A systems integrator equips robot cells in plants that make light-metal car parts. It needs an air-driven vacuum gripper for a six-axis robot. The gripper must hold panels and castings on its top, both sides and its underside at once. Each holding place must grip and let go alone.

The integrator fits the tool to one customer's parts. It must therefore set contact heights with hand tools, add its own devices without drilling, and replace worn parts from normal trade stock. Two part variants differ in where the left top places sit. Parts arrive dusty but cooled below 50 °C.

If power or air fails, the work must stay held and moving holders must stop where they are. Taken off the robot, the tool must stand on its own underside.

This is a premium product: uptime counts for more than price. A small special-machine workshop builds it. The volume pays for no dedicated tooling, and two fitters do all the assembly.

| Item | Target or limit |
|---|---|
| Volume | 2 a year: a line's tool and its spare |
| Holding places | 4 on top, 2 on each side, 6 underneath |
| Payload | 3 kg at each place, robot accelerating at 1 g |
| Outward travel | sides 110 mm; top and underside 45 mm |
| Sideways shift, left top places | 35 mm |
| Give at each contact | 20 mm |
| Height setting of each contact | ±10 mm |
| Size, holders in | 900 wide × 1,050 long × 700 mm high |
| Mass without work | 95 kg at most |
| Supplies | air at 6 bar; 24 V, 60 W; PROFINET |
| Robot flange | ISO 9409-1-125-6-M10; wrist up to 210 mm in diameter |

# The design

**What the numbers ask**

Three kilograms under gravity plus 1 g is 3 × 19.62 = 59 N at each place. Fourteen places make 42 kg. With an estimated 78 kg of tool, the wrist carries 120 kg.

**1. Which face to give the robot**

Top, sides and underside all hold work, so only the ends are free. A wrist in the middle of the top would fit between the cup rows, but no panel could lie across them. I hold the tool at its far end, with the flange axis 226 mm below the top lips. A 210 mm wrist then stays 121 mm below them.

The price is a long lever. The flange sees 120 × 19.62 × 0.425 m = 1,000 N m.

**2. A box that can be bolted up**

The body is an open-topped box, 430 × 500 × 274 mm, of milled 6061-T6 plate. The walls are 12 mm thick, which leaves 2 mm either side of an M8 thread in an edge. A welded frame would need its mounting faces machined after welding.

The four walls and top plate hold about 6.4 dm³: 17 kg in aluminium, 50 kg in steel of the same thickness. Steel would bring the tool to about 111 kg, over the limit.

**3. Carrying the lever into the box**

The 20 mm top plate runs on to a neck plate, and two struts prop that plate off the far wall. They act 237 mm apart. At the neck plate the moment is 120 × 19.62 × 0.385 = 906 N m, so the pull above and the push below are 906 / 0.237 = 3.8 kN.

- Four M8 take the pull at 0.95 kN each. At 16 N m each has about 10 kN of preload.
- A 22 mm rib under the top plate leads the pull into the side walls, since an end wall would bend out of its plane.
- The struts also take the 2.35 kN of shear. Their 18 mm legs see about 26 MPa.

The robot adapter is 7075-T6. It is bolted to the wrist first, and the tool then hangs on six M8 outside the wrist.

**4. Sixteen short air axes**

Each holder sits on a guided cylinder of 20 mm bore with two 12 mm rods in ball bushings. A plain cylinder would let its arm turn and would need separate rails. Pull at 6 bar is 0.6 × π/4 × (20² − 10²) = 141 N; I rate it at 120 N after friction.

| Axis | Moved mass with work | Force needed | Rated |
|---|---|---|---|
| Top lift, 50 mm | 4.4 kg at 2 g | 86 N | 120 N |
| Side, 125 mm | 4.6 kg at 1 g | 45 N | 120 N |
| Outer foot, 50 mm | 5.75 kg at 2 g | 113 N | 120 N |
| Centre foot, 50 mm | 4.1 kg at 2 g | 80 N | 120 N |
| Shift, 40 mm | 5.7 kg at 1 g | 56 N | 120 N |

A 16 mm bore with an 8 mm rod would give 77 N on the same basis, too little to raise either kind of foot with its work.

The side guides have the longest lever. Fully out, the lips stand 235 mm from the cylinder case. The payload gives 59 × 235 = 13.9 N m, or 41 MPa in the two rods.

**5. Two long cylinders in a short width**

A side cylinder is 220 mm long, and its rods stand out 55 mm behind. Two in line need 550 mm, and the box is 430 mm wide. At the near end I put one on each face of the end wall, so they pass each other.

At the far end the right one sits inside the neck plate, midway between its two cups. The side walls are notched 88 mm high for the arms' 81 mm pads.

**6. Moving the left top places**

The left lifts ride on slide plates, each on two size 12 ball rails. A compact cylinder moves each slide through a self-aligning coupler and a small driver plate. The driver is 22 mm thick and so reaches the coupler on a standard rod; a 10 mm one would need the rod ordered 12 mm longer. The coupler then covers the cylinder's front screws, which lie free once the slide is pushed out. The rails are 150 mm long, so the 50 mm carriages stay fully on them at both ends of travel.

**7. Cups that follow the work**

Top and side arms carry two oval nitrile cups each, and each foot carries one: 22 in all. Four rests on the outer feet steady the work. They are stock G1/4 screw plugs of polyamide, since turned tips could not be replaced from trade stock. A cup's lip opening is 26.7 cm², so 60 kPa gives 160 N in theory, 2.7 times the 59 N on a single foot cup. Nitrile bears about 70 °C; the parts stay below 50 °C.

Every contact is a bought spring plunger with 25 mm of travel in an M25 sleeve, set by two nuts. Its preload is 30 N. Vacuum on the 17 mm stem, less its two flats (13 N), and half an arm's resting payload (15 N) make 28 N, too near that to be sure: the preload has to be measured, and a stiffer spring ordered if it falls short.

**8. Holding on when supplies fail**

Each of the 14 holders has its own ejector, check valve and vacuum switch. On a shared vacuum line, one uncovered cup would weaken the rest. The ejectors are normally open and are fed ahead of the exhaust valve, so a power cut leaves them running.

Each cylinder has a spring-centred 5/3 valve and two piloted check valves, which trap its air. The cylinders' supply returns through a soft start.

**9. Lines that move with the holders**

Cylinder tubes are 6 mm and vacuum tubes 8 mm, with loops for the strokes. Valves and ejectors sit on a floor plate inside the box. The ejectors stand beside the top plate, so their filters are reached from above. Air comes in through one conduit, and bus and power through the other. An input block on each end wall reads that end's 16 cylinder switches.

**Making**

- Plates: milled from stock plate. Their edge holes are drilled with the plate lying flat on a milling machine with a horizontal spindle or an angle head. That takes more setting time, but two tools a year do not justify a jig.
- Adapter: turned, then drilled and milled.
- Dowels are pressed into one plate and slip into the next. Where two share a joint, one stands in a slot.
- Bought: cylinders, rails, plungers, cups, rest plugs, valves, ejectors, electrics and fittings.

**Assembly**

1. Press in the dowels; fit the conduit elbows to the side walls.
2. Build each end wall with its cylinders, rails and input block; put the struts on the far one. Screw each shift cylinder down before its coupler, driver and slide go on.
3. Join both ends and the rib to the left wall, then add the right wall.
4. Raise the loaded floor plate and screw it on.
5. Put three foot cylinders under each beam, and each beam under its wall.
6. Fit the top plate, the neck plate with its cylinder, the adapter and the conduits.
7. Fit arms and feet with their plungers, then connect, tie and tag the lines.
8. At the robot, take off the adapter, bolt it to the wrist and hang the tool on it.

**Check against the brief**

| Target | Verdict |
|---|---|
| 2 a year, no dedicated tooling | Met: the edge holes too are drilled without jigs, at the price of more setting time |
| Holding places, each alone | Met: 4, 2 a side, 6 |
| 3 kg at 1 g | Other drives meet it on paper (at most 86 of 120 N); not shown for the outer feet (113 of 120 N, friction guessed), which need a 25 mm bore if their test fails. Cup grip on dusty castings, and the side guides' bushings fully out are to be tested, the bushings after a sum against the maker's load limit |
| Outward travel | Met: 125 and 50 mm |
| Sideways shift | Met: 40 mm |
| Give at each contact | Met: 25 mm |
| Height setting | Met: at least ±15 mm of thread |
| Size | Met: 784 × 952 × 611 mm, plungers out |
| Mass | Met on paper, under 95 kg: 78 kg estimated; the listed parts add up to nearer 85 kg, which would add 6% to the neck's loads; to be weighed |
| Supplies | Runs on 6 bar and PROFINET; power not shown: 1 A + 1.5 A at 24 V = 60 W, with no reserve; to be measured, and the buyer asked for more if it is exceeded |
| Flange and wrist | Met: the M8 heads clear a 210 mm wrist by 1.5 mm |
| Hold on failure | Met on paper for a power cut (section 8). Missed if the air fails: vacuum then lasts only as long as the cups seal, and work could fall. Before release the cell's air feed needs a pressure switch and, behind a check valve, a tank (too big for the tool) that lasts until the robot has set the work down; its size has still to be worked out from the ejectors' air use and the time the robot needs; a torn hose could still drop work, so the cell's fence must keep people away, and holding and stopping are to be tested |
| Stands alone | Met on paper: on its lower cups; the guides of each outer foot then take about 24 N m, to be tested |
| Room for added devices | Met: free plunger holes and M6 threads in the feet, M5 in the beams; electric devices find no power left in the 60 W, which the buyer would have to raise |
| Trade stock | Met: the wearing parts are stock, with screw plugs as rests and standard rods in the shift cylinders; the plugs' wear is to be tested |
| Dust | Ejectors have filters; how long these, the rails and the bushings last is to be tested |
| Two fitters | Not shown: at 78 to 85 kg the tool needs a hoist to reach the wrist, and its lifting points have still to be designed |
| Price | Not costed |

The model doesn't have the cell's pressure switch, check valve, tank and fence.

Weak spots still open:

- An outer foot uses 113 of 120 N, so feet should be retracted with the robot at rest.
- At 1 g upward, work on the top cups sinks about 12 mm: 29 + 13 − 30 N on a 1 N/mm spring. The buyer has to say whether the parts allow it; if not, the preload must rise.
- The near feet's vacuum tubes must flex for the last 15 mm of stroke; they need longer loops before release.
- Tubes on the left side arms pass about 3 mm from the shifted lift, to be checked on the first tool and tied back if they rub.

design.py (build123d, millimetres) builds the pieces and their assembly, and ends with product, the parts list, where each made piece names the folder of its shop programs. Its other words: bodies: what moves as one, the first standing still; joins: how the copies of a body hold; joints: a tree, each at 0 in the pose drawn; stops: copies that meet at the end of a range; springs: their two ends; cables: drawn only; order: each copy with the way it comes from, and how far; show: about six seconds of the product at work; stands: false if it is held, hung or bolted down; mounted: what a wall, door or bench holds; part_of: the larger machine; yearly: how many are made in a year; spec: the ratings, loads, sizes and flows of such a product; drives: what moves each axis; tools: tool points with their payload. Part 1 of 3:

FILE: design.py
"""Vacuum handling gripper: a box of milled plates whose cups are driven out to four sides by air cylinders."""
import math
from collections import defaultdict

from build123d import *


# ---- Threads, holes and edges
PITCH = {3: 0.5, 4: 0.7, 5: 0.8, 6: 1.0, 8: 1.25}
CORE = {3: 2.5, 4: 3.3, 5: 4.2, 6: 5.0, 8: 6.8}
CLEAR = {3: 3.4, 4: 4.5, 5: 5.5, 6: 6.6, 8: 9, 10: 11}
SINK = {3: 6.5, 5: 10, 6: 11, 8: 15, 10: 18}  # counterbores
HEAD = {3: (5.5, 2.5), 4: (7, 3), 5: (8.5, 4), 6: (10, 5), 8: (13, 6)}  # ISO 4762: head, key
G18, G18_PITCH, G18_CORE = 9.73, 0.907, 8.8  # ISO 228 G1/8
G14, G14_PITCH = 13.16, 1.337  # ISO 228 G1/4
EDGE = 0.8  # chamfer round every plate
LEAD_IN = 0.4  # chamfer of reamed holes
REAM_STOCK, PIN_ROOM = 0.2, 1
DOWEL, DOWEL_DEEP = 6, 12  # frame dowels
PRESS, SLIP = -0.02, 0.02  # on the reamer: a dowel is pressed into one plate and slips into the other
SLOT_RUN, PIN_DEEP = 1.5, 9  # of two dowels in an edge the second stands in a slot, which takes up the error of their pitch
ENDS = {"near": -1, "far": 1}  # the far end has the same axes as the near one
SIDES = {"left": -1, "right": 1}

# ---- Box
WALL = 12
BOX_X, BOX_Y = 215, 250  # outer faces
IN_X, IN_Y = BOX_X - WALL, BOX_Y - WALL
WALL_Y = BOX_Y - WALL / 2
DECK, WALL_H = 190, 274  # top of the beams; height of the walls
RIM = DECK + WALL_H
CORNER_SCREWS = [19, 51, 85, 195, 230, 265]  # above the deck
CORNER_DOWEL, CORNER_SINK = 68, 8
WINDOW_X, WINDOW_UP, WINDOW_W, WINDOW_H, WINDOW_R = 152, 52, 50, 38, 6
SLOT_XS, SLOT_UP, SLOT_W, SLOT_H = [1, 86], 205, 36, 22
ROD_NOTCH = (46, 40)  # behind the I/O block: room for the centre foot's guide rod, and to turn and lift out its two inner screws
ARM_NOTCH, ARM_NOTCH_R = (156, 88), 8
SHORT_TAP, LONG_TAP = 15, 19  # depth of M8 threads in the edges
SPINE_T, SPINE_W, SPINE_SINK = 20, 120, 9
SPINE_SCREWS = [-50, -25, 0, 25, 50]
SPINE_DOWEL_X = 12.5
RIB_Y, RIB_W, RIB_T = 55, 56, 22  # lies flat under the top plate and leads its pull into the side walls
RIB_TOP_SCREWS, RIB_END_SCREWS = [(x, y) for x in (-40, 40) for y in (-15, 15)], [-18, 18]
FLOOR_T, FLOOR_L, FLOOR_W, FLOOR_SCREWS, FLOOR_TAP = 8, 466, 2 * BOX_X - 2, [-200, -120, -40, 40, 120, 200], 15
FLOOR_DOWEL, FLOOR_DOWEL_DEEP = 5, 7
FLOOR_SLOT_Y, FLOOR_SLOT, GROMMET_T, GROMMET_LIP = 195, (86, 42), 1.5, 3  # for the centre feet's tubes
BEAM_L, BEAM_W, BEAM_T, BEAM_Y = 620, 88, 18, 278
BEAM_SCREWS, BEAM_DOWELS, BEAM_SPARE = [-160, -120, -40, 40, 120, 160], [-70, 70], (230, -30)
BEAM_SINK, BEAM_TOP_SINK, ROD_HOLE = 9, 5.4, 15

# ---- Neck: the robot holds the tool at its far end, so that the wrist stays out of the planes of all cups. The top plate and two struts carry the neck plate
NECK_Y, NECK_T, NECK_SINK, NECK_BORE = 385, 20, 9, 80  # y of its inner face
NECK_ROWS = [(192, 244), (290, 280), (400, 280), (498, 220)]  # height over the floor, width
NECK_SCREWS = [-45, -15, 15, 45]  # into the end of the top plate
RELIEF_Y, RELIEF = 300, (90, 30)  # in the top plate's left edge: room for the far slide's driver and the tubes of its lift
ARCH, ARCH_R = (170, 56), 10  # opening to the plugs of the far I/O block
STRUT_X, STRUT_T, STRUT_H, STRUT_SCREWS, STRUT_WINDOW = 105, 18, 90, [-30, 30], (76, 54)
STRUT_L, STRUT_Z = NECK_Y - BOX_Y, NECK_ROWS[0][0] + STRUT_H / 2

# ---- Robot adapter, ISO 9409-1-125-6-M10. It is taken off and bolted to the wrist by the robot's six M10; the tool then hangs on its six M8
FLANGE_Z, ADAPTER_D, ADAPTER_T, ADAPTER_BORE = 360, 250, 20, 50
RECESS, RECESS_DEEP = 160, 4  # H7, for the rim of the robot's flange
ROBOT_PCD, ROBOT_DOWEL, ROBOT_SINK = 125, 10, 10.5
ADAPTER_PCD, ADAPTER_SINK, ADAPTER_PIN_PCD = 226, 9, 192  # the heads lie outside a wrist of 210

# ---- Guided cylinders, bore 20, with rods of 12 in ball bushings
BORE, ROD, PISTON, GUIDE, GUIDE_X, PLAY = 20, 10, 12, 12, 29, 0.1
CASE_W, CASE_D, CASE_SINK = 83, 36, 6
YOKE_W, YOKE_D, YOKE_T = 81, 30, 12
YOKE_SCREWS = [(x, y) for x in (-15, 15) for y in (-10, 10)]
CENTRING, CENTRING_BORE, CENTRING_L, CENTRING_SEAT = 9, 6.4, 4, 2.1  # sleeves ZBH-9, in seats of 9 H7 at two opposite screws
REAR_SCREWS = [(x, y) for x in (-35, 35) for y in (-13, 13)]
MOUNT_X, PORT_Y, GROOVE, GROOVE_X = 15, -11, 5, 4
SHORT = dict(length=91, gap=1, stroke=50, tail=24, bore_at=15, mounts=(26, 66), ports=(11, 79), port_x=-14)
LONG = dict(length=220, gap=2, stroke=125, tail=55, bore_at=36, mounts=(74, 154), ports=(6, 214), port_x=-28)
CAP = 11
LIFT_X, LIFT_Z = {"left": -112, "right": 145}, 390
SIDE_Z, SIDE_REAR, SIDE_SPARE = 330, 26, 40
FEET = {"left": -290, "centre": 0, "right": 290}

# ---- Shift: two rails, a slide and a compact cylinder
RAIL_L, RAIL_W, RAIL_H, RAIL_PITCH, RAIL_ZS = 150, 12, 8, 25, [397, 437]
RAIL_X = RAIL_L / 2 - IN_X
RAIL_SCREWS = [(k - 2.5) * RAIL_PITCH for k in range(6)]
CAR_L, CAR_W, CAR_H = 50, 27, 13
CAR_SCREWS = [(x, y) for x in (-10, 10) for y in (-10, 10)]
SLIDE_T, SLIDE_LOW, SLIDE_H, SLIDE_SINK, SLIDE_TAP = 14, 380, 98, 7.5, 13
SHIFT_Z, SHIFT_OUT, SHIFT_STROKE = 437, 27, 40
COMPACT_L, COMPACT_W, COMPACT_PORTS, COMPACT_HOLES = 37 + SHIFT_STROKE, 36, (6, 71), 11  # ISO 21287, bore 20
ROD_END, ROD_THREAD = 6, 16
ANGLE_T, ANGLE_L, ANGLE_HOLE, ANGLE_SCREWS, ANGLE_BORE = 4, 22, 16, 11, 7  # ISO 21287 foot: holes 22 x 109
DRIVER_T, DRIVER_SINK, DRIVER_H, DRIVER_SCREWS, DRIVER_SPAN = 22, 12, 66, 22, (-9, 20)  # thick enough to reach the coupler on a standard rod
COUPLER_AT, COUPLER_L = 11, 24

# ---- Arms and feet
ARM_T, ARM_W, ARM_CUT, ARM_R, PAD_W = 12, 50, 9, 6, 32
PLUNGER_HOLE = 26
TOP_OUT, TOP_CUPS = 38, (-100, 140)
SIDE_CUPS = (-95, 95)
FOOT_W, FOOT_L, FOOT_CUT, CENTRE_CUT = 204, 310, 16, 5
FOOT_HOLE_X, FOOT_HOLE_Y, FOOT_CUP_X, FOOT_SPARE = 76, 127, 28, 70

# ---- Plungers and cups
SLEEVE, SLEEVE_L, SLEEVE_PITCH, NUT_AF, NUT_H = 25, 74, 1.5, 32, 7
STEM, STEM_FLATS, STEM_OUT, TRAVEL = 17, 15, 27, 25
GUIDE_L, COLLAR, COLLAR_L = 14, 19, 5
SPRING_D, SPRING_WIRE, SPRING_L, SPRING_SEAT = 12, 1.3, 60, 64
SPRING_RATE, SPRING_FREE = 1, 90  # N/mm: its 30 N of preload bear the vacuum on the stem (13 N) and half an arm's payload (15 N)
NIPPLE_H, CUP_H, CUP_L, CUP_W = 5, 15, 85, 39
TIP_H, TIP_THREAD, TIP_AF = 5, 9, 17
PROUD = {"top": 33, "side": 37, "foot": 34, "centre": 29, "rest": 24}  # of the sleeve, over its plate; two nuts set each to the work's shape
PRESSED = {"foot": 25, "centre": 20}  # the lower cups bear the tool while it stands

# ---- Fittings, electrics and conduits
PUSH_L, BRANCH_Z, BRANCH_L, TEE_L, BANJO_Z, BANJO_L, RING_L = 14, 19, 22, 38, 10, 20, 3
SWITCH_L, SENSOR_L, PLUG_L, LEAD_PAIR = 28, 40, 42, 1.6
TAG_L, TAG_W, TAG_T, TIE_W, TIE_T, TIE_HEAD, TIE_BITE = 48, 11, 0.7, 3.6, 1, 5, 0.4
TIE_EYE, BUNDLES = (7, 4), {"near": (-7, 25, 16), "far": (-8, 29, 23)}
ARM_TIE_Y, ARM_TUBE = 258, (-10, 5, 4)  # a tie round each left top arm keeps its tube off the walls' rim; the tube across and under the arm, its radius
TIE_MOUNTS = {"near": [(-259, -14), (259, -14), (-110, -8), (200, -6), (-210, -4)], "far": [(-259, -14), (259, -14), (200, -6), (-210, -4)]}
FREE_TIES = [(16, (-357, -334, 179), (0, 0, 1)), (20, (-18, -392, 223), (7, 0, 4)), (25, (-143, -351, 215), (10, -7, -3)),  # bundle: diameter, middle, direction
             (25, (-170, -285, 241), (1, 10, 4)), (28, (106, -314, 216), (3, 4, 2))]
NAME_PLATE, NAME_PLATE_AT = (60, 17, 1), (138, -29)  # on the near beam
IO_L, IO_BODY, IO_W, IO_H, IO_EAR, IO_Z, IO_SCREW_X = 175, 152, 60, 37, 14, 239, 83
IO_COLUMNS, IO_ROWS, IO_SCREW_UP = [-65, -40, -18.5, 3, 24.5, 58], (5, -20), -8
TERMINAL_Y, TERMINAL_L, TERMINAL_W, TERMINAL_H, NODE_H = 115, 170, 70, 30, 56
CHECK_H = 14  # plate with two piloted check valves and a bleed button, under each valve
VALVE_XS, VALVE_ROWS = [16 * k - 56 for k in range(8)], (9, 22)
TERMINAL_SCREWS = [(x, y) for x in (-91, 91) for y in (-22, 22)]
NODE_XS, NODE_Y, SUPPLY_AT = [24 * k - 60 for k in range(6)], 25, (-75, -15)
EJECTOR_X, EJECTOR_Y, EJECTOR_W, EJECTOR_H = 142, -48, 76, 72  # a terminal on each side, under the open top
EJECTOR_PITCH, EJECTOR_END, EJECTOR_PORT_Y = 15, 16, 18
EJECTOR_XS, EJECTOR_L = [(k - 3) * EJECTOR_PITCH for k in range(7)], 7 * EJECTOR_PITCH + 2 * EJECTOR_END
EJECTOR_SCREWS = [(x, y) for x in (-25, 25) for y in (-44, 44)]
DUMP_AT, DUMP_W, DUMP_L, DUMP_H, DUMP_SCREW, DUMP_PORT = (72, -28), 34, 78, 56, 45, 29  # soft-start and exhaust valve
BLOCKS = {"air": (-75, -20, 5), "drive": (0, 0, 3)}  # x, y, ports: before and behind that valve
BLOCK_W, BLOCK_H, BLOCK_PITCH, BLOCK_END, GALLERY_Z, BLOCK_TAP = 30, 27, 20, 15, 9, 8
BLOCK_SCREWS = [(-10, -10), (10, 10)]
CONDUIT, CONDUIT_ROOT, CONDUIT_BORE, RIB_PITCH = 42.5, 38.5, 36, 6
ELBOW_Y, ELBOW_Z, ELBOW_R, ELBOW_THREAD, ELBOW_HOLE, ELBOW_HEX, SOCKET_L, SOCKET_DEEP = 25, 385, 27, 40, 40.5, 5, 25, 15
CONDUIT_BENDS = {"left": [(0, 0, SOCKET_DEEP), (0, 70, 54), (0, 230, 32), (78, 80, 45), (0, 0, SOCKET_DEEP)],  # roll, radius, angle or straight length
                 "right": [(0, 0, SOCKET_DEEP), (0, 64, 90), (0, 0, 45)]}
COUPLING_D, COUPLING_L = 54, 30
FEEDS = {"air feed": (10, "left", 0, 6), "bus feed": (6.5, "right", -5, 0), "power feed": (6.5, "right", 5, 0)}  # d, conduit, place in it

UP, DOWN = (Align.CENTER, Align.CENTER, Align.MIN), (Align.CENTER, Align.CENTER, Align.MAX)


def frame(origin, z=(0, 0, 1), x=None):
    """A place by its origin and its axes."""
    return Plane(origin=origin, z_dir=z, x_dir=x or ((0, 0, 1) if abs(z[0]) > 0.9 else (1, 0, 0))).location


def polar(diameter, angles):
    return [(diameter / 2 * math.cos(math.radians(a)), diameter / 2 * math.sin(math.radians(a))) for a in angles]


def block_length(ports):
    return (ports - 1) * BLOCK_PITCH + 2 * BLOCK_END


def block_ports(ports):
    return [((k - (ports - 1) / 2) * BLOCK_PITCH, 0) for k in range(ports)]


# ---- Hole patterns, in each plate's own coordinates; edge holes as (mouth, outward direction)
LIFT_MOUNTS = [(x, LIFT_Z + z) for x in (-MOUNT_X, MOUNT_X) for z in SHORT["mounts"]]
SIDE_MOUNTS = [z - SIDE_REAR for z in LONG["mounts"]]
END_M5 = ([(s * x, SIDE_Z - DECK + z) for s in (-1, 1) for x in (*SIDE_MOUNTS, SIDE_MOUNTS[1] + SIDE_SPARE) for z in (-MOUNT_X, MOUNT_X)]
          + [(LIFT_X["right"] + x, z - DECK) for x, z in LIFT_MOUNTS]
          + [(x, IO_Z + IO_SCREW_UP - DECK) for x in (-IO_SCREW_X, IO_SCREW_X)])
END_M6 = [(x, SHIFT_Z - DECK + z) for x in (-ANGLE_HOLE, COMPACT_L + ANGLE_HOLE) for z in (-ANGLE_SCREWS, ANGLE_SCREWS)]
END_M3 = [(RAIL_X + x, z - DECK) for z in RAIL_ZS for x in RAIL_SCREWS]
END_SIDE_TAPS = [((s * IN_X, y, WALL / 2), (s, 0, 0)) for s in (-1, 1) for y in CORNER_SCREWS]
END_LONG_TAPS = [((x, WALL_H, WALL / 2), (0, 1, 0)) for x in SPINE_SCREWS] + [((x, 0, WALL / 2), (0, -1, 0)) for x in BEAM_SCREWS]
END_DOWELS = ([((s * IN_X, CORNER_DOWEL, WALL / 2), (s, 0, 0)) for s in (-1, 1)] + [((SPINE_DOWEL_X, WALL_H, WALL / 2), (0, 1, 0))]
              + [((x, 0, WALL / 2), (0, -1, 0)) for x in BEAM_DOWELS])
END_STRUT_HOLES = [(s * STRUT_X, STRUT_Z - DECK + z) for s in (-1, 1) for z in STRUT_SCREWS]
END_STRUT_PINS = [(s * STRUT_X, STRUT_Z - DECK) for s in (-1, 1)]
SIDE_POCKETS = [(s * WALL_Y, y) for s in (-1, 1) for y in CORNER_SCREWS]
SIDE_RIB_HOLES = {s: [(s * RIB_Y + y, WALL_H - RIB_T / 2) for y in RIB_END_SCREWS] for s in (-1, 1)}  # two sets, so that one wall serves either side
SIDE_DOWELS = [(s * y, z) for s in (-1, 1) for y, z in ((WALL_Y, CORNER_DOWEL), (RIB_Y, WALL_H - RIB_T / 2))]
SIDE_ELBOW = (ELBOW_Y, ELBOW_Z - DECK)
SIDE_FLOOR_TAPS = [((x, 0, WALL / 2), (0, -1, 0)) for x in FLOOR_SCREWS]
SIDE_FLOOR_PIN = [((0, 0, WALL / 2), (0, -1, 0))]
BEAM_RODS = [(x, s * GUIDE_X) for x in FEET.values() for s in (-1, 1)]
BEAM_M5 = [(x + v, u) for x in FEET.values() for u, v in REAR_SCREWS]
BEAM_M8 = [(x, BEAM_Y - WALL_Y) for x in BEAM_SCREWS]
BEAM_PINS = [(x, BEAM_Y - WALL_Y) for x in BEAM_DOWELS]
BEAM_SPARES = [(s * BEAM_SPARE[0], BEAM_SPARE[1]) for s in (-1, 1)]
SPINE_POCKETS = [(-WALL_Y, y) for y in SPINE_SCREWS]
SPINE_SINKS = [(WALL_Y, y) for y in SPINE_SCREWS] + [(RIB_Y + y, x) for x, y in RIB_TOP_SCREWS]
SPINE_PINS = [(s * WALL_Y, -SPINE_DOWEL_X) for s in (1, -1)]
SPINE_END_TAPS = [((NECK_Y, y, SPINE_T / 2), (1, 0, 0)) for y in NECK_SCREWS]
ADAPTER_SCREWS, ROBOT_SCREWS = polar(ADAPTER_PCD, range(0, 360, 60)), polar(ROBOT_PCD, range(0, 360, 60))
ROBOT_PIN, ADAPTER_PINS = polar(ROBOT_PCD, [90]), polar(ADAPTER_PIN_PCD, [90, 270])
NECK_SINKS = [(x, RIM + SPINE_T / 2 - FLANGE_Z) for x in NECK_SCREWS] + [(x, z + DECK - FLANGE_Z) for x, z in END_STRUT_HOLES]
NECK_PINS = [(x, z + DECK - FLANGE_Z) for x, z in END_STRUT_PINS]
NECK_M5 = [(-x, SIDE_Z - FLANGE_Z + z) for x in SIDE_MOUNTS for z in (-MOUNT_X, MOUNT_X)]
STRUT_TAPS = [((s * STRUT_L / 2, y, STRUT_T / 2), (s, 0, 0)) for s in (-1, 1) for y in STRUT_SCREWS]
STRUT_DOWELS = [((s * STRUT_L / 2, 0, STRUT_T / 2), (s, 0, 0)) for s in (-1, 1)]
RIB_END_TAPS = [((s * IN_X, y, RIB_T / 2), (s, 0, 0)) for s in (-1, 1) for y in RIB_END_SCREWS]
RIB_DOWELS = [((s * IN_X, 0, RIB_T / 2), (s, 0, 0)) for s in (-1, 1)]
FLOOR_PINS = [(0, s * (BOX_X - WALL / 2)) for s in (-1, 1)]
FLOOR_HOLES = [(y, s * (BOX_X - WALL / 2)) for s in (-1, 1) for y in FLOOR_SCREWS]
FLOOR_M5 = ([(s * TERMINAL_Y + y, -x) for s in (-1, 1) for x, y in TERMINAL_SCREWS]
            + [(EJECTOR_Y + x, s * EJECTOR_X + y) for s in (-1, 1) for x, y in EJECTOR_SCREWS]
            + [(DUMP_AT[1] + s * DUMP_SCREW, -DUMP_AT[0]) for s in (-1, 1)])
FLOOR_M4 = [(y + u, v - x) for x, y, _ in BLOCKS.values() for u, v in BLOCK_SCREWS]
SLIDE_M3 = [(x, z + y - SLIDE_LOW) for z in RAIL_ZS for x, y in CAR_SCREWS]
SLIDE_M5 = [(x, z - SLIDE_LOW) for x, z in LIFT_MOUNTS]
SLIDE_TAPS = [((s * CASE_W / 2, SHIFT_Z - SLIDE_LOW + y, SLIDE_T / 2), (s, 0, 0)) for s in (-1, 1) for y in (-DRIVER_SCREWS, DRIVER_SCREWS)]
DRIVER_HOLES, DRIVER_TAP = [(-DRIVER_SCREWS, 0), (DRIVER_SCREWS, 0)], [(0, SHIFT_OUT - CAR_H - SLIDE_T / 2)]
ACROSS_SCREWS = [(y, x) for x, y in YOKE_SCREWS]
MIRRORED_SCREWS = [(x, -y) for x, y in ACROSS_SCREWS]
TOP_HOLES = [(y, -TOP_OUT) for y in TOP_CUPS]
SIDE_HOLES = [(x, 0) for x in SIDE_CUPS]
FOOT_HOLES = [(s * FOOT_HOLE_Y, y) for s in (-1, 1) for y in (-FOOT_HOLE_X, -FOOT_CUP_X, FOOT_HOLE_X)]
FOOT_SPARES = [(k * FOOT_SPARE, s * FOOT_HOLE_X) for k in (-1, 0, 1) for s in (-1, 1)]
CENTRE_HOLES = [(s * FOOT_HOLE_Y, 0) for s in (-1, 1)]


# ---- Features
def on_top(points, z):
    return [((x, y, z), (0, 0, 1)) for x, y in points]


def underneath(points):
    return [((x, y, 0), (0, 0, -1)) for x, y in points]


def bore(mouths, d, depth):
    with Locations(*[frame(*m) for m in mouths]):
        Cylinder(d / 2, depth, align=DOWN, mode=Mode.SUBTRACT)


def through(points, d):
    with Locations(*points):
        Hole(d / 2)


def drill_depth(size, thread):
    return thread + 3 * PITCH[size]


def tapped(mouths, size, thread):
    bore(mouths, size, thread)
    bore(mouths, CORE[size], drill_depth(size, thread))


def lead_in(mouths, d):
    with Locations(*[frame(*m) for m in mouths]):
        Cone(d / 2, d / 2 + LEAD_IN, LEAD_IN, align=DOWN, mode=Mode.SUBTRACT)


def reamed(points, d, thickness):
    through(points, d)
    lead_in(on_top(points, thickness) + underneath(points), d)


def blind_reamed(mouths, d, depth):
    bore(mouths, d, depth + PIN_ROOM)
    bore(mouths, round(d - REAM_STOCK, 1), depth + PIN_ROOM + 0.5)
    lead_in(mouths, d)


def dowel_slot(mouth, d, depth, along=(1, 0, 0)):
    """A slot as wide as a reamed hole, which runs toward the other dowel."""
    face = Plane(frame(*mouth, along))
    with BuildSketch(face) as slot:
        SlotCenterToCenter(SLOT_RUN, d)
    extrude(slot.sketch, amount=-depth, mode=Mode.SUBTRACT)
    with BuildSketch(face) as lip:
        SlotCenterToCenter(SLOT_RUN, d + 2 * LEAD_IN)
    extrude(lip.sketch, amount=-LEAD_IN, taper=45, mode=Mode.SUBTRACT)


def centred(screws):
    """The two opposite screws of a yoke that have a centring sleeve."""
    return [screws[0], screws[-1]]


def open_pockets(points, thickness, depth):
    """M8 counterbores that run out through the nearer end of the plate."""
    with BuildSketch(Plane.XY.offset(thickness)) as pockets:
        with Locations(*[(x + math.copysign(WALL / 2, x), y) for x, y in points]):
            SlotCenterToCenter(WALL, SINK[8])
    extrude(pockets.sketch, amount=-depth, mode=Mode.SUBTRACT)
    through(points, CLEAR[8])


def break_edges(part):
    faces = part.faces().sort_by(Axis.Z)
    chamfer(faces[0].edges() + faces[-1].edges(), EDGE)


def post(d, z0, z1, at=(0, 0), mode=Mode.ADD):
    with Locations((*at, z0)):
        Cylinder(d / 2, z1 - z0, align=UP, mode=mode)


def brick(xs, ys, zs, mode=Mode.ADD):
    with Locations((xs[0], ys[0], zs[0])):
        Box(xs[1] - xs[0], ys[1] - ys[0], zs[1] - zs[0], align=Align.MIN, mode=mode)


def hexagon(flats, z0, z1, mode=Mode.ADD):
    with BuildSketch(Plane.XY.offset(z0)) as outline:
        RegularPolygon(flats / 2, 6, major_radius=False)
    extrude(outline.sketch, amount=z1 - z0, mode=mode)


def turned(profile, mode=Mode.ADD):
    """A profile of (radius, z), revolved about z."""
    with BuildSketch(Plane.XZ) as outline:
        Polygon(*profile, align=None)
    revolve(outline.sketch, axis=Axis.Z, mode=mode)


# ---- Milled and turned pieces
def make_end_wall():
    with BuildPart() as wall:
        with BuildSketch() as outline:
            Rectangle(2 * IN_X, WALL_H, align=(Align.CENTER, Align.MIN))
            RectangleRounded(ROD_NOTCH[0], 2 * ROD_NOTCH[1], WINDOW_R, mode=Mode.SUBTRACT)
            with Locations((-WINDOW_X, WINDOW_UP), (WINDOW_X, WINDOW_UP)):
                RectangleRounded(WINDOW_W, WINDOW_H, WINDOW_R, mode=Mode.SUBTRACT)
            with Locations(*[(x, SLOT_UP) for x in SLOT_XS]):
                RectangleRounded(SLOT_W, SLOT_H, WINDOW_R, mode=Mode.SUBTRACT)
        extrude(amount=WALL)
        break_edges(wall)
        through(END_M6, 6)
        through(END_M5, 5)
        through(END_M3, 3)
        tapped(END_SIDE_TAPS, 8, SHORT_TAP)
        tapped(END_LONG_TAPS, 8, LONG_TAP)
        blind_reamed(END_DOWELS, DOWEL + PRESS, DOWEL_DEEP)
    return wall.part


def make_far_end_wall():
    with BuildPart() as wall:
        add(make_end_wall())
        through(END_STRUT_HOLES, CLEAR[8])
        reamed(END_STRUT_PINS, DOWEL + SLIP, WALL)
    return wall.part


def make_side_wall():
    with BuildPart() as wall:
        with BuildSketch():
            Rectangle(2 * BOX_Y, WALL_H, align=(Align.CENTER, Align.MIN))
            with Locations((-BOX_Y, SIDE_Z - DECK), (BOX_Y, SIDE_Z - DECK)):
                RectangleRounded(2 * ARM_NOTCH[0], ARM_NOTCH[1], ARM_NOTCH_R, mode=Mode.SUBTRACT)
            with Locations(SIDE_ELBOW):
                Circle(ELBOW_HOLE / 2, mode=Mode.SUBTRACT)
        extrude(amount=WALL)
        break_edges(wall)
        open_pockets(SIDE_POCKETS, WALL, CORNER_SINK)
        for holes in SIDE_RIB_HOLES.values():
            through(holes, CLEAR[8])
            bore(on_top(holes, WALL), SINK[8], CORNER_SINK)
        reamed(SIDE_DOWELS, DOWEL + SLIP, WALL)
        tapped(SIDE_FLOOR_TAPS, 5, FLOOR_TAP)
        blind_reamed(SIDE_FLOOR_PIN, FLOOR_DOWEL + PRESS, FLOOR_DOWEL_DEEP)
    return wall.part


def make_cross_beam():
    with BuildPart() as beam:
        with BuildSketch():
            Rectangle(BEAM_L, BEAM_W)
        extrude(amount=BEAM_T)
        break_edges(beam)
        through(BEAM_RODS, ROD_HOLE)
        through(BEAM_M5, CLEAR[5])
        bore(on_top(BEAM_M5, BEAM_T), SINK[5], BEAM_TOP_SINK)
        through(BEAM_M8, CLEAR[8])
        bore(underneath(BEAM_M8), SINK[8], BEAM_SINK)
        through(BEAM_SPARES, 5)
        reamed(BEAM_PINS[:1], DOWEL + SLIP, BEAM_T)
        dowel_slot(on_top(BEAM_PINS, BEAM_T)[1], DOWEL + SLIP, PIN_DEEP)
    return beam.part


def make_top_plate():
    with BuildPart() as plate:
        with BuildSketch():
            with Locations((-BOX_Y, 0)):
                Rectangle(BOX_Y + NECK_Y, SPINE_W, align=(Align.MIN, Align.CENTER))
            with Locations((RELIEF_Y, SPINE_W / 2)):
                RectangleRounded(RELIEF[0], 2 * RELIEF[1], ARCH_R, mode=Mode.SUBTRACT)
        extrude(amount=SPINE_T)
        break_edges(plate)
        open_pockets(SPINE_POCKETS, SPINE_T, SPINE_SINK)
        through(SPINE_SINKS, CLEAR[8])
        bore(on_top(SPINE_SINKS, SPINE_T), SINK[8], SPINE_SINK)
        blind_reamed(underneath(SPINE_PINS[:1]), DOWEL + SLIP, PIN_DEEP)
        dowel_slot(underneath(SPINE_PINS)[1], DOWEL + SLIP, PIN_DEEP)
        tapped(SPINE_END_TAPS, 8, LONG_TAP)
    return plate.part


def make_rib():
    with BuildPart() as rib:
        with BuildSketch():
            Rectangle(2 * IN_X, RIB_W)
        extrude(amount=RIB_T)
        break_edges(rib)
        through(RIB_TOP_SCREWS, 8)
        tapped(RIB_END_TAPS, 8, SHORT_TAP)
        blind_reamed(RIB_DOWELS, DOWEL + PRESS, DOWEL_DEEP)
    return rib.part


def make_strut():
    with BuildPart() as strut:
        with BuildSketch():
            Rectangle(STRUT_L, STRUT_H)
            RectangleRounded(*STRUT_WINDOW, ARCH_R, mode=Mode.SUBTRACT)
        extrude(amount=STRUT_T)
        break_edges(strut)
        tapped(STRUT_TAPS, 8, LONG_TAP)
        blind_reamed(STRUT_DOWELS, DOWEL + PRESS, DOWEL_DEEP)
    return strut.part


def make_neck_plate():
    half = [(width / 2, z - FLANGE_Z) for z, width in NECK_ROWS]
    with BuildPart() as plate:
        with BuildSketch():
            Polygon(*half, *[(-x, y) for x, y in half[::-1]], align=None)
            with Locations((0, half[0][1])):
                RectangleRounded(ARCH[0], 2 * ARCH[1], ARCH_R, mode=Mode.SUBTRACT)
            Circle(NECK_BORE / 2, mode=Mode.SUBTRACT)
        extrude(amount=NECK_T)
        break_edges(plate)
        through(NECK_SINKS, CLEAR[8])
        bore(on_top(NECK_SINKS, NECK_T), SINK[8], NECK_SINK)
        through(ADAPTER_SCREWS, 8)
        through(NECK_M5, 5)
        blind_reamed(on_top(ADAPTER_PINS, NECK_T), ROBOT_DOWEL + PRESS, DOWEL_DEEP)
        blind_reamed(underneath(NECK_PINS[:1]), DOWEL + SLIP, PIN_DEEP)
        dowel_slot(underneath(NECK_PINS)[1], DOWEL + SLIP, PIN_DEEP)
    return plate.part


def make_floor_plate():
    with BuildPart() as plate:
        with BuildSketch():
            Rectangle(FLOOR_L, FLOOR_W)
            with Locations((-FLOOR_SLOT_Y, 0), (FLOOR_SLOT_Y, 0)):
                SlotOverall(*FLOOR_SLOT, rotation=90, mode=Mode.SUBTRACT)
        extrude(amount=FLOOR_T)
        break_edges(plate)
        through(FLOOR_HOLES, CLEAR[5])
        through(FLOOR_M5, 5)
        through(FLOOR_M4, 4)
        reamed(FLOOR_PINS[:1], FLOOR_DOWEL + SLIP, FLOOR_T)
        dowel_slot(on_top(FLOOR_PINS, FLOOR_T)[1], FLOOR_DOWEL + SLIP, FLOOR_T, (0, 1, 0))
    return plate.part


def make_robot_adapter():
    rim, recess, hole, floor = ADAPTER_D / 2, RECESS / 2, ADAPTER_BORE / 2, ADAPTER_T - RECESS_DEEP
    with BuildPart() as adapter:
        turned([(hole, 0), (rim, 0), (rim, ADAPTER_T), (recess, ADAPTER_T), (recess, floor), (hole, floor)])
        rings = adapter.edges().filter_by(GeomType.CIRCLE)
        chamfer([e for e in rings if e.arc_center.Z > floor + 1 or abs(e.radius - recess) > 1], EDGE)
        through(ADAPTER_SCREWS, CLEAR[8])
        bore(on_top(ADAPTER_SCREWS, ADAPTER_T), SINK[8], ADAPTER_SINK)
        through(ROBOT_SCREWS, CLEAR[10])
        bore(underneath(ROBOT_SCREWS), SINK[10], ROBOT_SINK)
        reamed(ROBOT_PIN, ROBOT_DOWEL + PRESS, floor)
        reamed(ADAPTER_PINS[:1], ROBOT_DOWEL + SLIP, ADAPTER_T)
        dowel_slot(underneath(ADAPTER_PINS)[1], ROBOT_DOWEL + SLIP, PIN_DEEP, (0, 1, 0))
    return adapter.part


def carrier(length, width, cut, holes, screws, middle=(0, 0), pad=None):
    """A plate with cut corners that bolts to a yoke and takes plungers. pad: the ends, across it, of the tab that covers the yoke."""
    with BuildPart() as plate:
        with BuildSketch() as outline:
            with Locations(middle):
                Rectangle(length, width)
            chamfer(outline.vertices(), cut)
            if pad:
                with Locations((0, sum(pad) / 2)):
                    Rectangle(PAD_W, pad[1] - pad[0])
                fillet([v for v in outline.vertices() if abs(abs(v.X) - PAD_W / 2) < 0.1 and pad[0] + 1 < v.Y < pad[1] - 1], ARM_R)
            with Locations(*holes):
                Circle(PLUNGER_HOLE / 2, mode=Mode.SUBTRACT)
        extrude(amount=ARM_T)
        break_edges(plate)
        through(screws, CLEAR[5])
        bore(underneath(centred(screws)), CENTRING, CENTRING_SEAT)
        lead_in(underneath(centred(screws)), CENTRING)
    return plate.part


def make_top_arm():
    return carrier(TOP_CUPS[1] - TOP_CUPS[0] + ARM_W, ARM_W, ARM_CUT, TOP_HOLES, ACROSS_SCREWS, (sum(TOP_CUPS) / 2, -TOP_OUT), (-TOP_OUT, CASE_W / 2))


def make_mirrored_top_arm():
    with BuildPart() as arm:
        add(make_top_arm())
        mirror(about=Plane.XZ, mode=Mode.REPLACE)
    return arm.part


def make_side_arm():
    return carrier(SIDE_CUPS[1] - SIDE_CUPS[0] + ARM_W, ARM_W, ARM_CUT, SIDE_HOLES, ACROSS_SCREWS, pad=(-YOKE_W / 2, YOKE_W / 2))


def make_centre_arm():
    return carrier(FOOT_L, ARM_W, CENTRE_CUT, CENTRE_HOLES, YOKE_SCREWS)


def make_foot_plate():
    with BuildPart() as plate:
        add(carrier(FOOT_L, FOOT_W, FOOT_CUT, FOOT_HOLES, YOKE_SCREWS))
        through(FOOT_SPARES, 6)
    return plate.part


def make_slide_plate():
    with BuildPart() as plate:
        with BuildSketch():
            Rectangle(CASE_W, SLIDE_H, align=(Align.CENTER, Align.MIN))
        extrude(amount=SLIDE_T)
        break_edges(plate)
        through(SLIDE_M3, CLEAR[3])
        bore(on_top(SLIDE_M3, SLIDE_T), SINK[3], SLIDE_SINK)
        through(SLIDE_M5, 5)
        tapped(SLIDE_TAPS, 6, SLIDE_TAP)
    return plate.part


def make_driver():
    with BuildPart() as driver:
        with BuildSketch():
            with Locations((0, sum(DRIVER_SPAN) / 2)):
                Rectangle(DRIVER_H, DRIVER_SPAN[1] - DRIVER_SPAN[0])
        extrude(amount=DRIVER_T)
        break_edges(driver)
        through(DRIVER_HOLES, CLEAR[6])
        bore(on_top(DRIVER_HOLES, DRIVER_T), SINK[6], DRIVER_SINK)
        through(DRIVER_TAP, 8)
    return driver.part


def gallery_ends(ports):
    return [((s * block_length(ports) / 2, 0, GALLERY_Z), (s, 0, 0)) for s in (-1, 1)]


def make_distributor(ports):
    with BuildPart() as block:
        with BuildSketch():
            Rectangle(block_length(ports), BLOCK_W)
        extrude(amount=BLOCK_H)
        break_edges(block)
        bore(gallery_ends(ports)[:1], G18_CORE, block_length(ports))
        bore(on_top(block_ports(ports), BLOCK_H), G18_CORE, BLOCK_H - GALLERY_Z)
        bore(on_top(block_ports(ports), BLOCK_H) + gallery_ends(ports), G18, BLOCK_TAP)
        through(BLOCK_SCREWS, CLEAR[4])
    return block.part


# ---- Standard parts: screws and nuts are set with medium threadlocker, M8 at 16 N m
def make_screw(d, length):
    head, key = HEAD[d]
    with BuildPart() as screw:
        turned([(0, -length), (d / 2 - 0.4, -length), (d / 2, 0.4 - length), (d / 2, 0), (head / 2, 0), (head / 2, 0.9 * d), (head / 2 - 0.1 * d, d), (0, d)])
        hexagon(key, 0.45 * d, d, Mode.SUBTRACT)
    return screw.part


def make_grub(d, length, key):
    with BuildPart() as grub:
        post(d, -length, 0)
        hexagon(key, -0.4 * length, 0, Mode.SUBTRACT)
    return grub.part


def make_dowel(d, length):
    with BuildPart() as dowel:
        post(d, 0, length)
        chamfer(dowel.edges().filter_by(GeomType.CIRCLE), 0.5)
    return dowel.part


def make_centring_sleeve():
    with BuildPart() as sleeve:
        post(CENTRING - SLIP, 0, CENTRING_L)
        chamfer(sleeve.edges().filter_by(GeomType.CIRCLE), 0.3)
        through([(0, 0)], CENTRING_BORE)
    return sleeve.part


def make_nut(d, flats, height):
    inner, outer = flats / 2 - 0.2, 0.6 * flats
    slope = (outer - inner) * math.tan(math.radians(30))
    with BuildPart() as nut:
        hexagon(flats, 0, height)
        turned([(d / 2, 0), (inner, 0), (outer, slope), (outer, height - slope), (inner, height), (d / 2, height)], Mode.INTERSECT)
    return nut.part


# ---- Bought cylinders: origin on the rear face, z toward the yoke, grooves and counterbores on the -y face
def front_ports(size):
    return [((size["port_x"], -CASE_D / 2, z), (0, -1, 0)) for z in size["ports"]]


def side_ports(size):
    return [((-CASE_W / 2, PORT_Y, z), (-1, 0, 0)) for z in size["ports"]]


def reach(size):
    return size["length"] + size["gap"] + YOKE_T


def magnet_ends(bore_at, stroke):
    """Where the middle of the piston stands at either end of its stroke: the switches are clamped there."""
    return bore_at + PISTON / 2, bore_at + PISTON / 2 + stroke


def make_guided_case(size):
    length, ports = size["length"], size["ports"]
    mounts = [((x, -CASE_D / 2, z), (0, -1, 0)) for x in (-MOUNT_X, MOUNT_X) for z in size["mounts"]]
    with BuildPart() as case:
        with BuildSketch() as section:
            Rectangle(CASE_W, CASE_D)
            chamfer(section.vertices(), 1)
            with Locations((-GUIDE_X, 0), (GUIDE_X, 0)):
                Circle((GUIDE + PLAY) / 2, mode=Mode.SUBTRACT)
        extrude(amount=length)
        inset = CAP if size is LONG else 0
        for x in (-GROOVE_X, GROOVE_X):
            brick((x - GROOVE / 2, x + GROOVE / 2), (-CASE_D / 2, GROOVE - CASE_D / 2), (inset, length - inset), Mode.SUBTRACT)
        brick((-1.5, 1.5), (CASE_D / 2 - 3, CASE_D / 2), (inset, length - inset), Mode.SUBTRACT)
        post(BORE, size["bore_at"], size["bore_at"] + PISTON + size["stroke"], mode=Mode.SUBTRACT)
        post(BORE - 6, ports[0] - 2, ports[1] + 2, mode=Mode.SUBTRACT)
        post(ROD + PLAY, ports[1], length, mode=Mode.SUBTRACT)
        bore(mounts, CLEAR[5], CASE_D)
        bore(mounts, SINK[5], CASE_SINK)
        bore(front_ports(size), 5, 5)
        bore(front_ports(size), 2.5, CASE_D / 2 + PORT_Y + 1)
        bore([((0, PORT_Y - 1, z), (0, -1, 0)) for z in ports], 2.4, -PORT_Y)
        if size is SHORT:
            bore(side_ports(size), 5, 5)
            bore(side_ports(size), 2.6, CASE_W / 2 + 2)
            bore(underneath(REAR_SCREWS), 5, 8.3)
            bore([((CASE_W / 2, y, z), (1, 0, 0)) for y in (-13.5, 13.5) for z in size["mounts"]], 4, 7)
            bore([((CASE_W / 2, 0, z), (1, 0, 0)) for z in size["mounts"]], 6, 1.5)
        else:
            bore([((size["port_x"] - 2, PORT_Y, z), (-1, 0, 0)) for z in ports], 2.6, 4 - size["port_x"])
            for z in (CAP, length - CAP):  # seams of the end caps
                with BuildSketch(Plane.XY.offset(z - 0.25)) as seam:
                    Rectangle(CASE_W + 2, CASE_D + 2)
                    Rectangle(CASE_W - 1.2, CASE_D - 1.2, mode=Mode.SUBTRACT)
                extrude(amount=0.5, mode=Mode.SUBTRACT)
    return case.part


def make_guided_yoke(size):
    top = reach(size)
    with BuildPart() as yoke:
        brick((-YOKE_W / 2, YOKE_W / 2), (-YOKE_D / 2, YOKE_D / 2), (top - YOKE_T, top))
        chamfer(yoke.edges(), 0.5)
        bore(on_top(YOKE_SCREWS, top), 5, YOKE_T)
        bore(on_top(YOKE_SCREWS, top), CENTRING, CENTRING_SEAT)
        bore([((x, -YOKE_D / 2, top - YOKE_T / 2), (0, -1, 0)) for x in (-34, 34)], 4, 4)
        for x in (-GUIDE_X, GUIDE_X):
            post(GUIDE, -size["tail"], top - YOKE_T, (x, 0))
        chamfer(yoke.edges().group_by(Axis.Z)[0], 0.8)
        post(ROD, size["bore_at"], top - YOKE_T)
        post(BORE - PLAY, size["bore_at"], size["bore_at"] + PISTON)
    return yoke.part


def compact_ports():
    return [((0, -COMPACT_W / 2, z), (0, -1, 0)) for z in COMPACT_PORTS]


def compact_holes():
    return [((x, COMPACT_HOLES, z), (0, 0, s)) for z, s in ((0, -1), (COMPACT_L, 1)) for x in (-COMPACT_HOLES, COMPACT_HOLES)]


def make_compact_case():
    with BuildPart() as case:
        with BuildSketch() as section:
            Rectangle(COMPACT_W, COMPACT_W)
            chamfer(section.vertices(), 3)
            with Locations(*[(s * (COMPACT_W - GROOVE) / 2, y) for s in (-1, 1) for y in (-GROOVE_X, GROOVE_X)]):
                Rectangle(GROOVE, GROOVE, mode=Mode.SUBTRACT)
        extrude(amount=COMPACT_L)
        for z in (PISTON, COMPACT_L - PISTON):  # seams of the end caps
            with BuildSketch(Plane.XY.offset(z - 0.25)):
                Rectangle(COMPACT_W + 2, COMPACT_W + 2)
                Rectangle(COMPACT_W - 1, COMPACT_W - 1, mode=Mode.SUBTRACT)
            extrude(amount=0.5, mode=Mode.SUBTRACT)
        post(BORE, PISTON, 2 * PISTON + SHIFT_STROKE, mode=Mode.SUBTRACT)
        post(BORE - 6, COMPACT_PORTS[0] - 2, COMPACT_PORTS[1] + 2, mode=Mode.SUBTRACT)
        post(ROD + PLAY, COMPACT_PORTS[1], COMPACT_L, mode=Mode.SUBTRACT)
        bore(compact_ports(), 5, 5)
        bore(compact_ports(), 2.5, COMPACT_W / 2)
        bore(compact_holes() + [((x, -y, z), way) for (x, y, z), way in compact_holes()], 5, 10)
    return case.part


def make_compact_rod():
    shoulder = COMPACT_L + ROD_END
    with BuildPart() as rod:
        post(BORE - PLAY, PISTON, 2 * PISTON)
        post(ROD, PISTON, shoulder)
        post(8, shoulder, shoulder + ROD_THREAD)
    return rod.part


def make_angle_foot():
    with BuildPart() as foot:
        with BuildSketch(Plane.YZ) as section:
            Polygon((6, 0), (SHIFT_OUT, 0), (SHIFT_OUT, ANGLE_L), (SHIFT_OUT - ANGLE_T, ANGLE_L), (SHIFT_OUT - ANGLE_T, ANGLE_T), (6, ANGLE_T), align=None)
            fillet(section.vertices().group_by(Axis.X)[-1].sort_by(Axis.Y)[0], ANGLE_T)
        extrude(amount=COMPACT_W / 2, both=True)
        bore(on_top([(-COMPACT_HOLES, COMPACT_HOLES), (COMPACT_HOLES, COMPACT_HOLES)], ANGLE_T), CLEAR[5], ANGLE_T)
        bore([((x, SHIFT_OUT, ANGLE_HOLE), (0, 1, 0)) for x in (-ANGLE_SCREWS, ANGLE_SCREWS)], ANGLE_BORE, ANGLE_T)
    return foot.part


def make_rod_coupler():
    with BuildPart() as coupler:
        hexagon(19, 0, COUPLER_L)
        turned([(0, 0), (9, 0), (11.5, 1.5), (11.5, COUPLER_L - 1.5), (9, COUPLER_L), (0, COUPLER_L)], Mode.INTERSECT)
        post(8, COUPLER_L, COUPLER_L + 22)
        post(8, 0, 15, mode=Mode.SUBTRACT)
    return coupler.part


def make_rail():
    with BuildPart() as rail:
        brick((-RAIL_L / 2, RAIL_L / 2), (-RAIL_W / 2, RAIL_W / 2), (0, RAIL_H))
        chamfer(rail.edges().filter_by(Axis.X), 0.5)
        for y in (-RAIL_W / 2 - 1, RAIL_W / 2 - 1):  # ball tracks
            brick((-RAIL_L / 2, RAIL_L / 2), (y, y + 2), (4, 6), Mode.SUBTRACT)
        through([(x, 0) for x in RAIL_SCREWS], CLEAR[3])
        bore(on_top([(x, 0) for x in RAIL_SCREWS], RAIL_H), 6, 3.5)
    return rail.part


def make_carriage():
    along = (-CAR_L / 2, CAR_L / 2)
    with BuildPart() as carriage:
        brick(along, (-CAR_W / 2, CAR_W / 2), (3, CAR_H))
        brick(along, (-RAIL_W / 2 - 0.3, RAIL_W / 2 + 0.3), (0, RAIL_H + 0.3), Mode.SUBTRACT)
        for y in (-RAIL_W / 2 - 0.95, RAIL_W / 2 - 0.95):  # rows of balls
            brick(along, (y, y + 1.9), (4.03, 5.97))
        bore(on_top(CAR_SCREWS, CAR_H), 3, 5)
    return carriage.part


# ---- Bought plungers and cups: origin at the sleeve's front end, z toward the work
def make_sleeve():
    r, stop = SLEEVE / 2, -GUIDE_L - COLLAR_L - TRAVEL
    with BuildPart() as sleeve:
        turned([(0, 0), (r - 1.5, 0), (r, -1.5), (r, 2.5 - SLEEVE_L), (r - 2.5, -SLEEVE_L), (G18 / 2, -SLEEVE_L), (G18 / 2, 8 - SLEEVE_L), (3, 8 - SLEEVE_L),
                (3, -SPRING_SEAT), (6.5, -SPRING_SEAT), (6.5, stop), ((COLLAR + PLAY) / 2, stop), ((COLLAR + PLAY) / 2, -GUIDE_L), (0, -GUIDE_L)])
        with BuildSketch():
            Circle((STEM + PLAY) / 2)
            Rectangle(SLEEVE, STEM_FLATS + PLAY, mode=Mode.INTERSECT)
        extrude(amount=-GUIDE_L, mode=Mode.SUBTRACT)
        for y in (-r - 1, r - 1.5):  # spanner flats
            brick((-r, r), (y, y + 2.5), (-12, 0), Mode.SUBTRACT)
    return sleeve.part


def make_stem():
    with BuildPart() as stem:
        with BuildSketch(Plane.XY.offset(-GUIDE_L)):
            Circle(STEM / 2)
            Rectangle(SLEEVE, STEM_FLATS, mode=Mode.INTERSECT)
        extrude(amount=GUIDE_L + STEM_OUT)
        post(COLLAR, -GUIDE_L - COLLAR_L, -GUIDE_L)
        post(6, -SLEEVE_L, STEM_OUT, mode=Mode.SUBTRACT)
        post(SPRING_D + 0.5, -SLEEVE_L, SPRING_L - SPRING_SEAT, mode=Mode.SUBTRACT)
        post(G14, STEM_OUT - 12, STEM_OUT, mode=Mode.SUBTRACT)
    return stem.part


def make_spring(pressed):
    with BuildPart() as spring:
        post(SPRING_D, 0, SPRING_L - pressed)
        post(SPRING_D - 2 * SPRING_WIRE, 0, SPRING_L - pressed, mode=Mode.SUBTRACT)
    return spring.part


def make_nipple():
    with BuildPart() as nipple:
        hexagon(STEM - 1, 0, NIPPLE_H)
        post(G14, -TIP_THREAD, 0)
        post(12, NIPPLE_H, NIPPLE_H + 3)
        post(20, NIPPLE_H + 3, NIPPLE_H + 5)
        through([(0, 0)], 5)
    return nipple.part


def make_rest_tip():
    """A stock screw plug, whose head bears on the work."""
    with BuildPart() as tip:
        hexagon(TIP_AF, 0, TIP_H)
        turned([(0, 0), (10, 0), (10, TIP_H - 1), (8, TIP_H), (0, TIP_H)], Mode.INTERSECT)
        post(G14, -TIP_THREAD, 0)
    return tip.part


def make_cup():
    outside = [(0, 68, 27), (1, 70, 29), (9, 70.5, 30), (11.5, 74, 32.5), (CUP_H - 1.2, CUP_L, CUP_W), (CUP_H, CUP_L, CUP_W)]  # z, length, width
    inside = [(CUP_H - 5, 62, 22), (CUP_H, CUP_L - 3, CUP_W - 3)]
    with BuildPart() as cup:
        for rows, mode in ((outside, Mode.ADD), (inside, Mode.SUBTRACT)):
            for z, length, width in rows:
                with BuildSketch(Plane.XY.offset(z)):
                    SlotOverall(length, width)
            loft(ruled=True, mode=mode)
        turned([(0, 0), (6, 0), (6, 3), (10, 3), (10, 5), (2.5, 5), (2.5, CUP_H), (0, CUP_H)], Mode.SUBTRACT)
    return cup.part


# ---- Bought fittings: origin on the face that seats, thread toward -z, a branch along +x
def branch(z, d, length, tube):
    mouth = [((length, 0, z), (1, 0, 0))]
    with Locations(frame(*mouth[0])):
        Cylinder(d / 2, length, align=DOWN)
    bore(mouth, tube + 0.2, 10)
    bore(mouth, tube / 2, length)


def make_straight_fitting(tube):
    with BuildPart() as fitting:
        post(G18, -6, 0)
        hexagon(tube + 6, 0, 6)
        post(tube + 5.5, 6, PUSH_L)
        post(tube + 0.2, PUSH_L - 10, PUSH_L, mode=Mode.SUBTRACT)
        through([(0, 0)], 6)
    return fitting.part

def make_angle_fitting(tee):
    with BuildPart() as fitting:
        post(G18, -6, 0)
        hexagon(14, 0, 7)
        post(15, 7, TEE_L if tee else BRANCH_Z + 8)
        fillet(fitting.edges().sort_by(Axis.Z)[-1], 1 if tee else 3)
        branch(BRANCH_Z, 14, BRANCH_L, 8)
        post(5, -6, TEE_L if tee else BRANCH_Z + 3, mode=Mode.SUBTRACT)
        if tee:
            post(8.2, TEE_L - 10, TEE_L, mode=Mode.SUBTRACT)
    return fitting.part


def make_throttle():
    with BuildPart() as throttle:
        turned([(0, -4), (2.5, -4), (2.5, 0), (4.5, 0), (4.5, 3), (5.5, 3.5), (5.5, 16), (4, 16.5), (4, 20), (2.5, 20), (2.5, 19), (0, 19)])
        brick((-2.4, 2.4), (-0.4, 0.4), (18, 19), Mode.SUBTRACT)
        branch(BANJO_Z, 10.4, BANJO_L, 6)
        post(2.4, -4, BANJO_Z + 2, mode=Mode.SUBTRACT)
    return throttle.part


def make_release_ring(tube):
    r = tube / 2
    with BuildPart() as ring:
        turned([(r + 0.1, 0), (r + 1.5, 0), (r + 1.5, 1), (r + 3.3, 1.2), (r + 3.3, RING_L - 0.5), (r + 2.5, RING_L), (r + 0.1, RING_L)])
    return ring.part


# ---- Bought electrics and valves
def make_switch():
    with BuildPart() as switch:
        brick((-SWITCH_L / 2, SWITCH_L / 2), (-GROOVE / 2, GROOVE / 2), (-GROOVE, -0.3))
        post(3, -1, 0, mode=Mode.SUBTRACT)
    return switch.part


def make_plug():
    with BuildPart() as plug:
        turned([(0, -7), (6, -7), (6, 0), (7.5, 0), (7.5, 10), (6.5, 10), (6.5, 12), (8.5, 12.5), (8.5, 29), (6, 33), (6, PLUG_L - 1), (5, PLUG_L), (0, PLUG_L)])
    return plug.part


IO_SOCKETS = [(x, y) for x in IO_COLUMNS for y in IO_ROWS]
NODE_SOCKETS = [(x, NODE_Y) for x in NODE_XS]
LABELS, NAME_FIELD = (-54, 42, 20, 28), (45, 73, 15.5, 28)


def make_io_block():
    with BuildPart() as block:
        with BuildSketch():
            RectangleRounded(IO_BODY, IO_W, 3)
        extrude(amount=IO_H)
        chamfer(block.edges().group_by(Axis.Z)[-1], 1)
        brick((-IO_L / 2, IO_L / 2), (-IO_W / 2 + 1, IO_W / 2 - 1), (0, IO_EAR))
        through([(-IO_SCREW_X, IO_SCREW_UP), (IO_SCREW_X, IO_SCREW_UP)], CLEAR[5])
        bore(on_top(IO_SOCKETS, IO_H), 12, 9)
        bore(on_top([(5.3 * k - 70, 16.5) for k in range(22)], IO_H), 2.5, 0.6)  # lamps
        brick(LABELS[:2], LABELS[2:], (IO_H - 1, IO_H), Mode.SUBTRACT)
        brick(NAME_FIELD[:2], NAME_FIELD[2:], (IO_H - 1, IO_H), Mode.SUBTRACT)
    return block.part


def make_label_strip():
    with BuildPart() as strip:
        brick(LABELS[:2], LABELS[2:], (IO_H - 1, IO_H + 0.4))
        for k in range(1, 9):
            x = LABELS[0] + k * (LABELS[1] - LABELS[0]) / 9
            brick((x - 0.4, x + 0.4), LABELS[2:], (IO_H - 0.4, IO_H + 1), Mode.SUBTRACT)
    return strip.part


def make_name_field():
    with BuildPart() as field:
        brick(NAME_FIELD[:2], NAME_FIELD[2:], (IO_H - 1, IO_H + 0.4))
    return field.part


def make_name_plate():
    length, width, thickness = NAME_PLATE
    with BuildPart() as plate:
        with BuildSketch():
            RectangleRounded(length, width, 2)
        extrude(amount=thickness)
        through([(s * (length / 2 - 6), 0) for s in (-1, 1)], 3)
    return plate.part


VALVE_PORTS = [[((x, -TERMINAL_W / 2 - 4, z), (0, -1, 0)) for z in VALVE_ROWS] for x in VALVE_XS]


def make_valve_terminal():
    half, front, seat = TERMINAL_L / 2, -TERMINAL_W / 2, TERMINAL_H + CHECK_H
    ports = [port for pair in VALVE_PORTS for port in pair]
    with BuildPart() as terminal:
        brick((-half, half), (front, -front), (0, TERMINAL_H))
        brick((-half - 12, half + 12), (front + 5, -front - 5), (0, 6))
        brick((-half + 10, half - 10), (NODE_Y - 10, -front), (TERMINAL_H, NODE_H))  # bus node
        for x in VALVE_XS:
            brick((x - 7.5, x + 7.5), (front, NODE_Y - 10), (TERMINAL_H, seat))  # check plate
            post(4, seat, seat + 3, (x, front + 3.5))  # bleed button
            brick((x - 7, x + 7), (front + 7, 0), (seat, seat + 20))  # spool valve
            brick((x - 6, x + 6), (0, NODE_Y - 12), (seat, seat + 24))  # solenoids
        post(14, TERMINAL_H, TERMINAL_H + 6, SUPPLY_AT)
        post(15, TERMINAL_H, TERMINAL_H + 32, (-SUPPLY_AT[0], SUPPLY_AT[1]))  # silencer
        with Locations(*[frame(*port) for port in ports]):
            Cylinder(5.5, 4, align=DOWN)
        bore(ports, 6.2, 12)
        bore(on_top([SUPPLY_AT], TERMINAL_H + 6), 8.2, 12)
        bore(on_top(NODE_SOCKETS, NODE_H), 12, 9)
        through(TERMINAL_SCREWS, CLEAR[5])
    return terminal.part


EJECTOR_PORTS = [(x, -EJECTOR_PORT_Y) for x in EJECTOR_XS]
EJECTOR_AIR, EJECTOR_LINK = [((EJECTOR_L - EJECTOR_END) / 2, y) for y in (-EJECTOR_PORT_Y, EJECTOR_PORT_Y)]
DUMP_PORTS, DUMP_LINK = [(-DUMP_PORT, 0), (DUMP_PORT, 0)], (-10, 0)


def make_ejector():
    """Seven ejectors between two end plates, with one inlet and one plug."""
    half, side, stack = EJECTOR_L / 2, EJECTOR_W / 2, EJECTOR_L / 2 - EJECTOR_END
    with BuildPart() as ejector:
        brick((-half, half), (-side, side), (0, EJECTOR_H))
        chamfer(ejector.edges().group_by(Axis.Z)[-1], 1)
        brick((-32, 32), (-side - 12, side + 12), (0, 6))
        for k in range(len(EJECTOR_XS) + 1):  # seams
            x = k * EJECTOR_PITCH - stack
            brick((x - 0.3, x + 0.3), (-side, side), (EJECTOR_H - 2, EJECTOR_H), Mode.SUBTRACT)
        for x in EJECTOR_XS:
            post(13, EJECTOR_H, EJECTOR_H + 8, (x, EJECTOR_PORT_Y))  # cap of the filter
            brick((x - 4, x + 4), (side - 3, side), (24, 48), Mode.SUBTRACT)  # silencer
        for port in (*EJECTOR_PORTS, EJECTOR_AIR):
            post(13, EJECTOR_H, EJECTOR_H + 6, port)
        bore(on_top([*EJECTOR_PORTS, EJECTOR_AIR], EJECTOR_H + 6), 8.2, 12)
        bore(on_top([EJECTOR_LINK], EJECTOR_H), 12, 9)
        through(EJECTOR_SCREWS, CLEAR[5])
    return ejector.part


def make_dump_valve():
    across = (-DUMP_W / 2, DUMP_W / 2)
    with BuildPart() as valve:
        brick((-DUMP_L / 2, DUMP_L / 2), across, (0, DUMP_H))
        chamfer(valve.edges().group_by(Axis.Z)[-1], 1.5)
        brick((-DUMP_SCREW - 6, DUMP_SCREW + 6), across, (0, 6))
        post(18, DUMP_H, DUMP_H + 30, (10, 0))  # silencer
        for port in DUMP_PORTS:
            post(14, DUMP_H, DUMP_H + 6, port)
        bore(on_top(DUMP_PORTS, DUMP_H + 6), 8.2, 12)
        bore(on_top([DUMP_LINK], DUMP_H), 12, 9)
        through([(-DUMP_SCREW, 0), (DUMP_SCREW, 0)], CLEAR[5])
    return valve.part


def make_pressure_switch():
    with BuildPart() as switch:
        post(G18, -6, 0)
        hexagon(16, 0, 8)
        post(16, 8, SENSOR_L)
        post(3, -6, 4, mode=Mode.SUBTRACT)
        bore(on_top([(0, 0)], SENSOR_L), 12, 9)
    return switch.part


def make_socket_cap():
    with BuildPart() as cap:
        turned([(0, -7), (6, -7), (6, 0), (7.5, 0), (7.5, 5), (6.5, 6), (0, 6)])
    return cap.part


def make_grommet():
    layers = [(GROMMET_LIP, -GROMMET_T, 0), (0, 0, FLOOR_T), (GROMMET_LIP, FLOOR_T, FLOOR_T + GROMMET_T)]  # beyond the slot, from, to
    with BuildPart() as grommet:
        for beyond, z0, z1 in layers:
            with BuildSketch(Plane.XY.offset(z0)):
                SlotOverall(*[size + 2 * beyond for size in FLOOR_SLOT], rotation=90)
                SlotOverall(*[size - 2 * GROMMET_T for size in FLOOR_SLOT], rotation=90, mode=Mode.SUBTRACT)
            extrude(amount=z1 - z0)
    return grommet.part


def make_tie_mount():
    with BuildPart() as mount:
        with BuildSketch():
            RectangleRounded(28, 28, 3)
        extrude(amount=2)
        brick((-7, 7), (-7, 7), (2, 5.5))
        brick((-2.5, 2.5), (-7, 7), (2, 4), Mode.SUBTRACT)
    return mount.part


def make_marker_tag(d):
    r = d / 2 - TIE_BITE
    with BuildPart() as tag:
        with BuildSketch(Plane.YZ.offset(r + 0.1)):
            RectangleRounded(TAG_W, TAG_L, 4)
            with Locations((0, 4 - TAG_L / 2), (0, TAG_L / 2 - 4)):
                Rectangle(4, 1.5, mode=Mode.SUBTRACT)
        extrude(amount=TAG_T)
        Cylinder(r + TAG_T, 2 * TIE_W)
        Cylinder(r, 2 * TIE_W, mode=Mode.SUBTRACT)
    return tag.part


def make_bundle_tie(d):
    with BuildPart() as tie:
        Cylinder(d / 2 + TIE_T, TIE_W)
        with Locations((d / 2 + TIE_HEAD / 2, 0)):
            Box(TIE_HEAD, TIE_HEAD, TIE_HEAD)
        Cylinder(d / 2, TIE_HEAD, mode=Mode.SUBTRACT)
    return tie.part


EYE_CORNERS = [(-TIE_EYE[0], TIE_EYE[1]), TIE_EYE]
